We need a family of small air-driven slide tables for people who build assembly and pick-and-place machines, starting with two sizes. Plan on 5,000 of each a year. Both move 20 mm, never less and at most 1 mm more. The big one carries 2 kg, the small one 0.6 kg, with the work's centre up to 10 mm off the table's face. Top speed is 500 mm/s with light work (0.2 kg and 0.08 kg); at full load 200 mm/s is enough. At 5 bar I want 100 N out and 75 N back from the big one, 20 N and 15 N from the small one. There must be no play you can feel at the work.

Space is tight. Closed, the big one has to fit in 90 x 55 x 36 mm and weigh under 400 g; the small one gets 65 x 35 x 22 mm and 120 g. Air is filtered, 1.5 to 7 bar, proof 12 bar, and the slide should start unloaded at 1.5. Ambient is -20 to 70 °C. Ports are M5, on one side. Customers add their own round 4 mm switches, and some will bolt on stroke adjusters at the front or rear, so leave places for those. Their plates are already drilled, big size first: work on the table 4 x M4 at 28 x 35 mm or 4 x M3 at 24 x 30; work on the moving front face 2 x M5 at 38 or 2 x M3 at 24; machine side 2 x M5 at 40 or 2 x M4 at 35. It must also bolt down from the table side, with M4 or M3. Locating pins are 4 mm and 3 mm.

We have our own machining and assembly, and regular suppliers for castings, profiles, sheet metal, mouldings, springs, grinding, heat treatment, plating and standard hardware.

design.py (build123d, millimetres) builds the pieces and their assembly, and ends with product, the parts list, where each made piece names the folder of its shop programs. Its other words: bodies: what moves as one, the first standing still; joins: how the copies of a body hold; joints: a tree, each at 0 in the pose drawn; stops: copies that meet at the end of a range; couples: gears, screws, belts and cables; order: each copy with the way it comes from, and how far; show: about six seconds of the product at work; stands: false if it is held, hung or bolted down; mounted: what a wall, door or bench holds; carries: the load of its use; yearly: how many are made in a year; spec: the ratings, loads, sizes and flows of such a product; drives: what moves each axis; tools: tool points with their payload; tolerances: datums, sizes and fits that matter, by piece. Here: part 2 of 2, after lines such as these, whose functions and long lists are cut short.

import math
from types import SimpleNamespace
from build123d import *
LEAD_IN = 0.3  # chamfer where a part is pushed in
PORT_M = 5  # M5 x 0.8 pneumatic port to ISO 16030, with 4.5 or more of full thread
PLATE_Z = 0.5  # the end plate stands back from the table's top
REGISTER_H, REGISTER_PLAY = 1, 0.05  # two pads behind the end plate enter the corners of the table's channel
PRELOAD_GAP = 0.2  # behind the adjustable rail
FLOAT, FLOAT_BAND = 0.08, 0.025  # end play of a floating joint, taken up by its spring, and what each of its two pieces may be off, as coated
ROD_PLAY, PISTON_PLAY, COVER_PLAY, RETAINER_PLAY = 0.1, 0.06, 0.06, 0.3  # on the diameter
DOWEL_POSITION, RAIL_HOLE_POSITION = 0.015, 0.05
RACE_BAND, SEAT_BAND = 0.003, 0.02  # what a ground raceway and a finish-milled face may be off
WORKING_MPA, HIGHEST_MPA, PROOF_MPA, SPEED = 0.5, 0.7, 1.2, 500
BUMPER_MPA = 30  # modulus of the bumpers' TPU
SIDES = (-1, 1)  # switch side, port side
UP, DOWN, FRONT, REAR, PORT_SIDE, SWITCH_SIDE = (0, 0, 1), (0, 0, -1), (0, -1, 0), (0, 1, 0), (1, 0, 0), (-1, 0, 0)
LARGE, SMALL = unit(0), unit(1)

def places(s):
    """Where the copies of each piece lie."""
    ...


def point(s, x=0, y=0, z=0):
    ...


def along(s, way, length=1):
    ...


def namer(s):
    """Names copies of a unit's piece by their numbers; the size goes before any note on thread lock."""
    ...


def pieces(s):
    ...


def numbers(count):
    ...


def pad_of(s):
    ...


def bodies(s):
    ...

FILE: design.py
def joins(s):
    """The dowels need none: they are a light push fit, shut in between two blind holes."""
    n = namer(s)
    return [
        [*n("End bumper"), *n("End plate"), "snap"],
        [pad_of(s), *n("Table"), "press"],
        [*n("Inner bumper", 1), *n("Piston rod B"), "press"],
        [*n("Inner bumper", 2), *n("Piston rod A"), "press"],
        # Anaerobic adhesive locks each piston's thread, and shuts it against the air
        [*n("Piston", 1), *n("Piston rod B"), "glue"],
        [*n("Piston", 2), *n("Piston rod A"), "glue"],
        # Elastic adhesive keeps the joint springs in the plate while the guide is off; the recess keys them
        [*n("Joint spring", 1), *n("End plate"), "glue"],
        [*n("Joint spring", 2), *n("End plate"), "glue"],
    ]


def roller_rows(s):
    """For each row: its side, cage, outer rail and rollers."""
    n = namer(s)
    return [(side, *n("Roller cage", k + 1), *n("Outer rail", k + 1), n("Roller", *[k * s.rollers + i for i in numbers(s.rollers)]))
            for k, side in enumerate(SIDES)]


def joints(s):
    travel, outward = [-s.stroke, s.stroke_spare], along(s, FRONT)
    found = [{"name": f"slide {s.bore}", "type": "slide", "on": "frame", "moves": f"table {s.bore}",
              "at": point(s, 0, s.cage_y, s.race_z), "axis": outward, "range": travel}]
    roller_places = iter(places(s).rollers)
    for side, cage, _, rollers in roller_rows(s):
        found.append({"name": f"{cage.lower()} travel", "type": "slide", "on": "frame", "moves": cage.lower(),
                      "at": point(s, side * s.race_x, s.cage_y, s.race_z), "axis": outward, "range": [v / 2 for v in travel]})
        found += [{"name": f"{roller.lower()} spin", "type": "hinge", "on": cage.lower(), "moves": roller.lower(),
                   "at": list(place.position), "axis": list(place.z_axis.direction)} for roller, place in zip(rollers, roller_places)]
    return found


def couples(s):
    """The rollers roll on both rails, and so carry their cage half as far as the table goes."""
    rolling, found = {"drive": f"slide {s.bore}", "friction": True, "planet": True}, []
    for side, cage, outer_rail, rollers in roller_rows(s):
        found.append({"follows": f"{cage.lower()} travel", "ratio": 0.5, "between": [rollers[0], f"Centre rail {s.bore}-1"], **rolling})
        found += [{"follows": f"{roller.lower()} spin", "ratio": -side * math.degrees(1 / s.roller_d), "between": [roller, outer_rail], **rolling}
                  for roller in rollers]
    return found


def stops(s):
    n = namer(s)
    return [
        {"joint": f"slide {s.bore}", "at": -s.stroke, "between": [*n("End bumper"), *n("Body")]},
        {"joint": f"slide {s.bore}", "at": s.stroke_spare, "between": [*n("Inner bumper"), *n("Front cover")]},
    ]


def order(s):
    n = namer(s)

    def put(names, way=None, travel=15):
        return {"put": names} | ({"from": along(s, way), "travel": travel} if way else {})

    def group(name, way, travel, *steps):
        return [{"group": f"{name} {s.bore}", "steps": list(steps)}, put([f"@{name} {s.bore}"], way, travel)]

    steps = [put(n("Body"), None if s is LARGE else UP, 40)]
    for k in (1, 2):
        steps += group(f"front cover {k} of", FRONT, 30, put(n("Front cover", k)), put(n("Rod seal", k), FRONT), put(n("Cover O-ring", k), REAR, 25))
    steps += [put(n("Seal retainer", 1, 2), FRONT), put(n("Circlip", 1, 2), FRONT)]
    # Each rod is held in a soft collet while its piston is screwed on
    for k, rod in ((1, "Piston rod B"), (2, "Piston rod A")):
        magnet = [put(n("Magnet"), REAR), put(n("Magnet washer"), REAR)] if k == 1 else []
        steps += group(f"piston {k} of", REAR, 110, put(n(rod)), put(n("Inner bumper", k), REAR, 20), put(n("Magnet holder", k), REAR),
                       *magnet, put(n("Piston", k), REAR), put(n("Piston seal", k), REAR))
    # The joints are fastened while the bores are open at the rear, where a key in each piston holds its rod against its bumper.
    # The small ones are run in to a gauge from the body's face, which makes both rods alike, and jammed against their nuts.
    if s.tapped_rod:
        steps += [put(n("Floating joint", 1, 2), FRONT), put(n("Joint screw, thread lock", 1, 2), FRONT, 25)]
    else:
        steps += [put(n("Lock nut", 1, 2), FRONT), put(n("Floating joint", 1, 2), FRONT)]
    for k in (1, 2):
        steps += group(f"back cover {k} of", REAR, 20, put(n("Back cover", k)), put(n("Cover O-ring", k + 2), FRONT))
    steps.append(put(n("Circlip", 3, 4), REAR))
    # The guide is built, greased and preloaded by itself: the body would cover the rear screws of the adjustable rail.
    # The centre rail lies on a feeler strip until the rollers carry it.
    guide = [put(n("Table")), put([pad_of(s)], REAR), put(n("Outer rail", 1, 2), UP), put(n("Outer rail screw, thread lock", *numbers(2 * s.outer_screws)), UP),
             put(n("Outer stopper", 1, 2), FRONT, 20), put(n("Stopper screw, thread lock", 5, 6), FRONT, 25)]
    guide += group("centre rail of", UP, 15, put(n("Centre rail")), put(n("Centre stopper", 1), FRONT),
                   *[put(n("Stopper screw, thread lock", k), FRONT) for k in (1, 2)])
    for k, (side, cage, _, rollers) in enumerate(roller_rows(s), 1):
        guide += group(f"roller row {k} of", REAR, 90, put([cage]), put(rollers, (side, 0, 0), 6))
    guide += [put(n("Centre stopper", 2) + n("Outer stopper", 3, 4), REAR, 25), *[put(n("Stopper screw, thread lock", k, k + 4), REAR, 25) for k in (3, 4)],
              put(n("Preload screw, thread lock", 1, 2, 3), SWITCH_SIDE, 10), put(n("Dowel", 1, 2), UP)]
    guide += [*group("end plate of", FRONT, 20, put(n("End plate")), put(n("End bumper"), REAR), put(n("Joint spring", 1, 2), FRONT)),
              put(n("Plate screw, thread lock", 1, 2), FRONT, 25)]
    # One straight move takes the plate's slots over the floating joints and the dowels into the body
    return steps + [*group("guide of", DOWN, 30, *guide), put(n("Centre rail screw", 1, 2), UP, 30)]


def flows(s):
    """From each port to the far bore: ahead of the piston for the front port, behind it for the rear."""
    chambers = (s.shoulder_y - s.inner_bumper[1] / 2, s.passage_y[1])
    wall = s.bore_x[0] + s.cover_bore / 2 - LEAD_IN
    return [{"of": "air", "bar": 10 * HIGHEST_MPA, "in": point(s, s.body_w / 2 - 1, port, s.axis_z), "out": point(s, wall, chamber, s.axis_z)}
            for port, chamber in zip(s.port_y, chambers)]


def flanks(s, race_x, race_z):
    """Both flanks of a raceway whose rollers run at that place: each stays in its band from end to end, which keeps the raceways parallel."""
    half = s.race_depth / 2
    return [{"at": [race_x - math.copysign(half, race_x), 0, race_z + way * half], "place": RACE_BAND, "ra": 0.2} for way in (-1, 1)]


def guide_tolerances(s):
    """The bands add up to 0.07 across the guide, and the adjustable rail can move 0.1 or more each way on its screws."""
    top, floor, middle = s.centre_rail_h, s.table_floor, s.table_l / 2
    return {
        f"Table {s.bore}": {
            "general": "ISO 2768-mK",
            "datums": [[s.outer_x, s.outer_rail_y + 1, floor], [s.wall_x, middle, s.race_z], [0, 0, floor / 2]],
            "features": [{"at": [s.top_relief_w / 2 + 1, middle, 0], "place": SEAT_BAND},
                         {"at": [-s.wall_x - PRELOAD_GAP, s.outer_rail_y, s.race_z], "place": SEAT_BAND},
                         *[{"at": [side * s.outer_x, s.outer_mid + y, floor / 2], "position": RAIL_HOLE_POSITION} for side in SIDES for y in s.outer_screw_y]]},
        f"Centre rail {s.bore}": {
            "general": "ISO 2768-fH",
            "datums": [[s.race_x / 2, s.rail_l / 2 - 1, top], [s.centre_rail_w / 2, 0, top - 2 * s.rail_edge], [0, -s.rail_l / 2, top / 2]],
            "features": [*[{"at": [0, y - s.centre_mid, top - s.dowel_depth / 2], "size": "H9", "position": DOWEL_POSITION} for y in s.dowel_y],
                         *[flank for side in SIDES for flank in flanks(s, side * s.race_x, s.race_z - s.centre_rail_z)]]},
        f"Outer rail {s.bore}": {
            "general": "ISO 2768-fH",
            "datums": [[0, s.rail_l / 2 - 1, 0], [s.outer_rail_w / 2, 0, s.outer_rail_h / 2], [0, -s.rail_l / 2, 2 * s.rail_edge]],
            "features": [*flanks(s, s.race_x - s.outer_x, s.race_z - floor),
                         *[{"at": [0, y, z], "position": RAIL_HOLE_POSITION} for y in s.outer_screw_y for z in (1, s.outer_rail_h - 1)]]},
    }


def cylinder_tolerances(s):
    """The faces that the seals lie and run on, as coated."""
    def skin(d, z, size, **more):
        return {"at": [d / 2, 0, z], "size": size, **more}

    def cover(flange, *more):
        spigot = skin(s.cover_bore - COVER_PLAY, flange + s.cover_land / 2, "h8")
        floor = skin(s.o_groove[0], flange + s.cover_land + s.o_groove[1] / 2, "h9", ra=0.8)
        return {"general": "ISO 2768-fH", "datums": [[s.cover_bore / 2, 0, 0], spigot["at"]], "features": [spigot, floor, *more]}

    ground = skin(s.rod_d, s.rod_l / 2, "h8", ra=0.2)
    rod = {"general": "ISO 2768-fH", "datums": [ground["at"], [(s.rod_d + s.piston_m) / 4, 0, s.rod_l]], "features": [ground]}
    land = skin(s.bore - PISTON_PLAY, s.piston_l - 1, "h8")
    return {
        f"Front cover {s.bore}": cover(s.front_flange, skin(s.rod_d + ROD_PLAY, s.front_cover_l / 2, "H8"), skin(s.rod_seal[0], s.rod_seal[1] / 2, "H9", ra=0.8)),
        f"Back cover {s.bore}": cover(s.back_flange),
        f"Piston rod A {s.bore}": rod,
        f"Piston rod B {s.bore}": rod,
        f"Piston {s.bore}": {
            "general": "ISO 2768-fH",
            "datums": [[s.piston_seal[0] / 2, 0, 0], land["at"]],
            "features": [land, skin(s.piston_seal[0], s.piston_land + s.piston_groove / 2, "h9", ra=0.8)]},
    }


def tolerances(s):
    """The dowels set the centre rail parallel to the bores; the plate's thickness at the slots, the joints' necks and the thickness of the springs' strip set the end play."""
    ledge = (s.slot_w + s.joint_back[0]) / 4 - LEAD_IN / 2
    cover_y = (s.front_mouth + s.cover_land, s.body_l - s.rear_mouth - s.cover_land)
    return guide_tolerances(s) | cylinder_tolerances(s) | {
        f"Body {s.bore}": {
            "general": "ISO 2768-mK",
            "datums": [[s.race_x / 2, s.body_l / 2, s.seat_z], [s.bore_x[1] + s.bore / 2, s.body_l / 2, s.axis_z], [0, 0, s.axis_z]],
            "features": [*[{"at": [0, y, s.seat_z + s.dowel_depth / 2], "size": "H7", "position": DOWEL_POSITION} for y in s.dowel_y],
                         *[{"at": [x, s.body_l / 2, s.axis_z], "size": "H8", "ra": 0.4} for x in s.bore_x],
                         *[{"at": [x, y, s.axis_z], "size": "H9"} for x in s.bore_x for y in cover_y]]},
        f"End plate {s.bore}": {
            "general": "ISO 2768-mK",
            "datums": [[s.bore_x[1], s.plate_t, s.window_z[0] / 2], [0, s.plate_t / 2, PLATE_Z], [s.plate_w / 2, s.plate_t / 2, s.tool_z]],
            "features": [*[{"at": [x, s.recess_depth, s.axis_z - ledge], "place": FLOAT_BAND} for x in s.bore_x],
                         *[{"at": [x, s.plate_t + REGISTER_H / 3, sum(s.register_z) / 2], "place": SEAT_BAND} for x in (s.register_x[0][0], s.register_x[1][1])]]},
        f"Floating joint {s.bore}": {
            "general": "ISO 2768-fH",
            "datums": [[ledge, 0, s.joint_flange[1]], [s.joint_neck / 2, 0, s.joint_flange[1] + s.neck_l / 2]],
            "features": [{"at": [ledge, 0, s.joint_flange[1] + s.neck_l], "place": FLOAT_BAND}]},
    }


def thrust(s, pressure):
    """Both pistons, driving out."""
    return round(2 * math.pi * (s.bore / 2) ** 2 * pressure)


def stop_force(s):
    """Both inner bumpers, taking the rated energy on top of the highest thrust; it is more than the thrust at proof pressure."""
    (outside, thickness), push = s.inner_bumper, thrust(s, HIGHEST_MPA)
    rate = BUMPER_MPA * 2 * math.pi / 4 * (outside ** 2 - s.rod_d ** 2) / thickness
    return round(push + math.sqrt(push ** 2 + 2 * rate * 1000 * s.stop_joules))


UNITS = (LARGE, SMALL)

product = {
    "name": "Twin-rod pneumatic slide tables with crossed roller guides, bore 12 and bore 6",
    "yearly": 5000,
    "pieces": pieces(LARGE) | pieces(SMALL) | {"Striker pad": {"folder": "striker_pad", "material": "stainless steel 303", "finish": "stainless steel"}},
    "bodies": {"frame": ["Body 12-1", "Body 6-1"]} | bodies(LARGE) | bodies(SMALL),
    "joins": joins(LARGE) + joins(SMALL),
    "joints": joints(LARGE) + joints(SMALL),
    "stops": stops(LARGE) + stops(SMALL),
    "couples": couples(LARGE) + couples(SMALL),
    # Supply: air at 0.15 to 0.7 MPa from the machine's 5/2 valve; the rear port drives the table out, the front port draws it in.
    # The slides hold no electric part: the piston's magnet trips switches that the user lays in the grooves.
    # Both pistons drive, and the forces are those going out; coming in, the rods take a quarter off them
    "drives": [{"joint": f"slide {s.bore}", "by": [f"Body {s.bore}-1", f"Piston {s.bore}-1"],
                "rated": thrust(s, WORKING_MPA), "peak": thrust(s, HIGHEST_MPA), "speed": SPEED} for s in UNITS],
    # Payload and speed are separate limits; the user's exhaust throttles keep the two together under stop_joules.
    # Bore 12 stops 2 kg from 220 mm/s, and 0.25 kg from 500; bore 6 stops 0.6 kg from 230 mm/s, and 0.09 kg from 500.
    "tools": [{"on": f"End plate {s.bore}-1", "at": point(s, 0, s.plate_y, s.tool_z), "payload_kg": s.payload_kg} for s in UNITS],
    "carries": [{"on": [f"Table {s.bore}-1"], "newtons": round(9.81 * s.payload_kg)} for s in UNITS],
    "order": order(LARGE) + order(SMALL),
    "tolerances": tolerances(LARGE) | tolerances(SMALL),
    "show": [
        {"move": {"slide 12": -LARGE.stroke}, "seconds": 0.9},
        {"move": {"slide 6": -SMALL.stroke}, "seconds": 0.9},
        {"move": {"slide 12": 0}, "seconds": 0.9},
        {"move": {"slide 6": 0}, "seconds": 0.9},
        {"move": {"slide 12": -LARGE.stroke, "slide 6": -SMALL.stroke}, "seconds": 1.2},
        {"move": {"slide 12": 0, "slide 6": 0}, "seconds": 1.2},
    ],
    "stands": False,
    "mounted": ["Body 12-1", "Body 6-1"],
    "spec": {
        "grams": 450,
        "celsius": [-20, 70],
        "flows": flows(LARGE) + flows(SMALL),
        "loads": [{"in": f"Body {s.bore}-1", "bar": 10 * PROOF_MPA} for s in UNITS] + [{"joint": f"slide {s.bore}", "newtons": stop_force(s)} for s in UNITS],
        "mates": [[f"Body {s.bore}-1", f"M{PORT_M}"] for s in UNITS],
    },
}
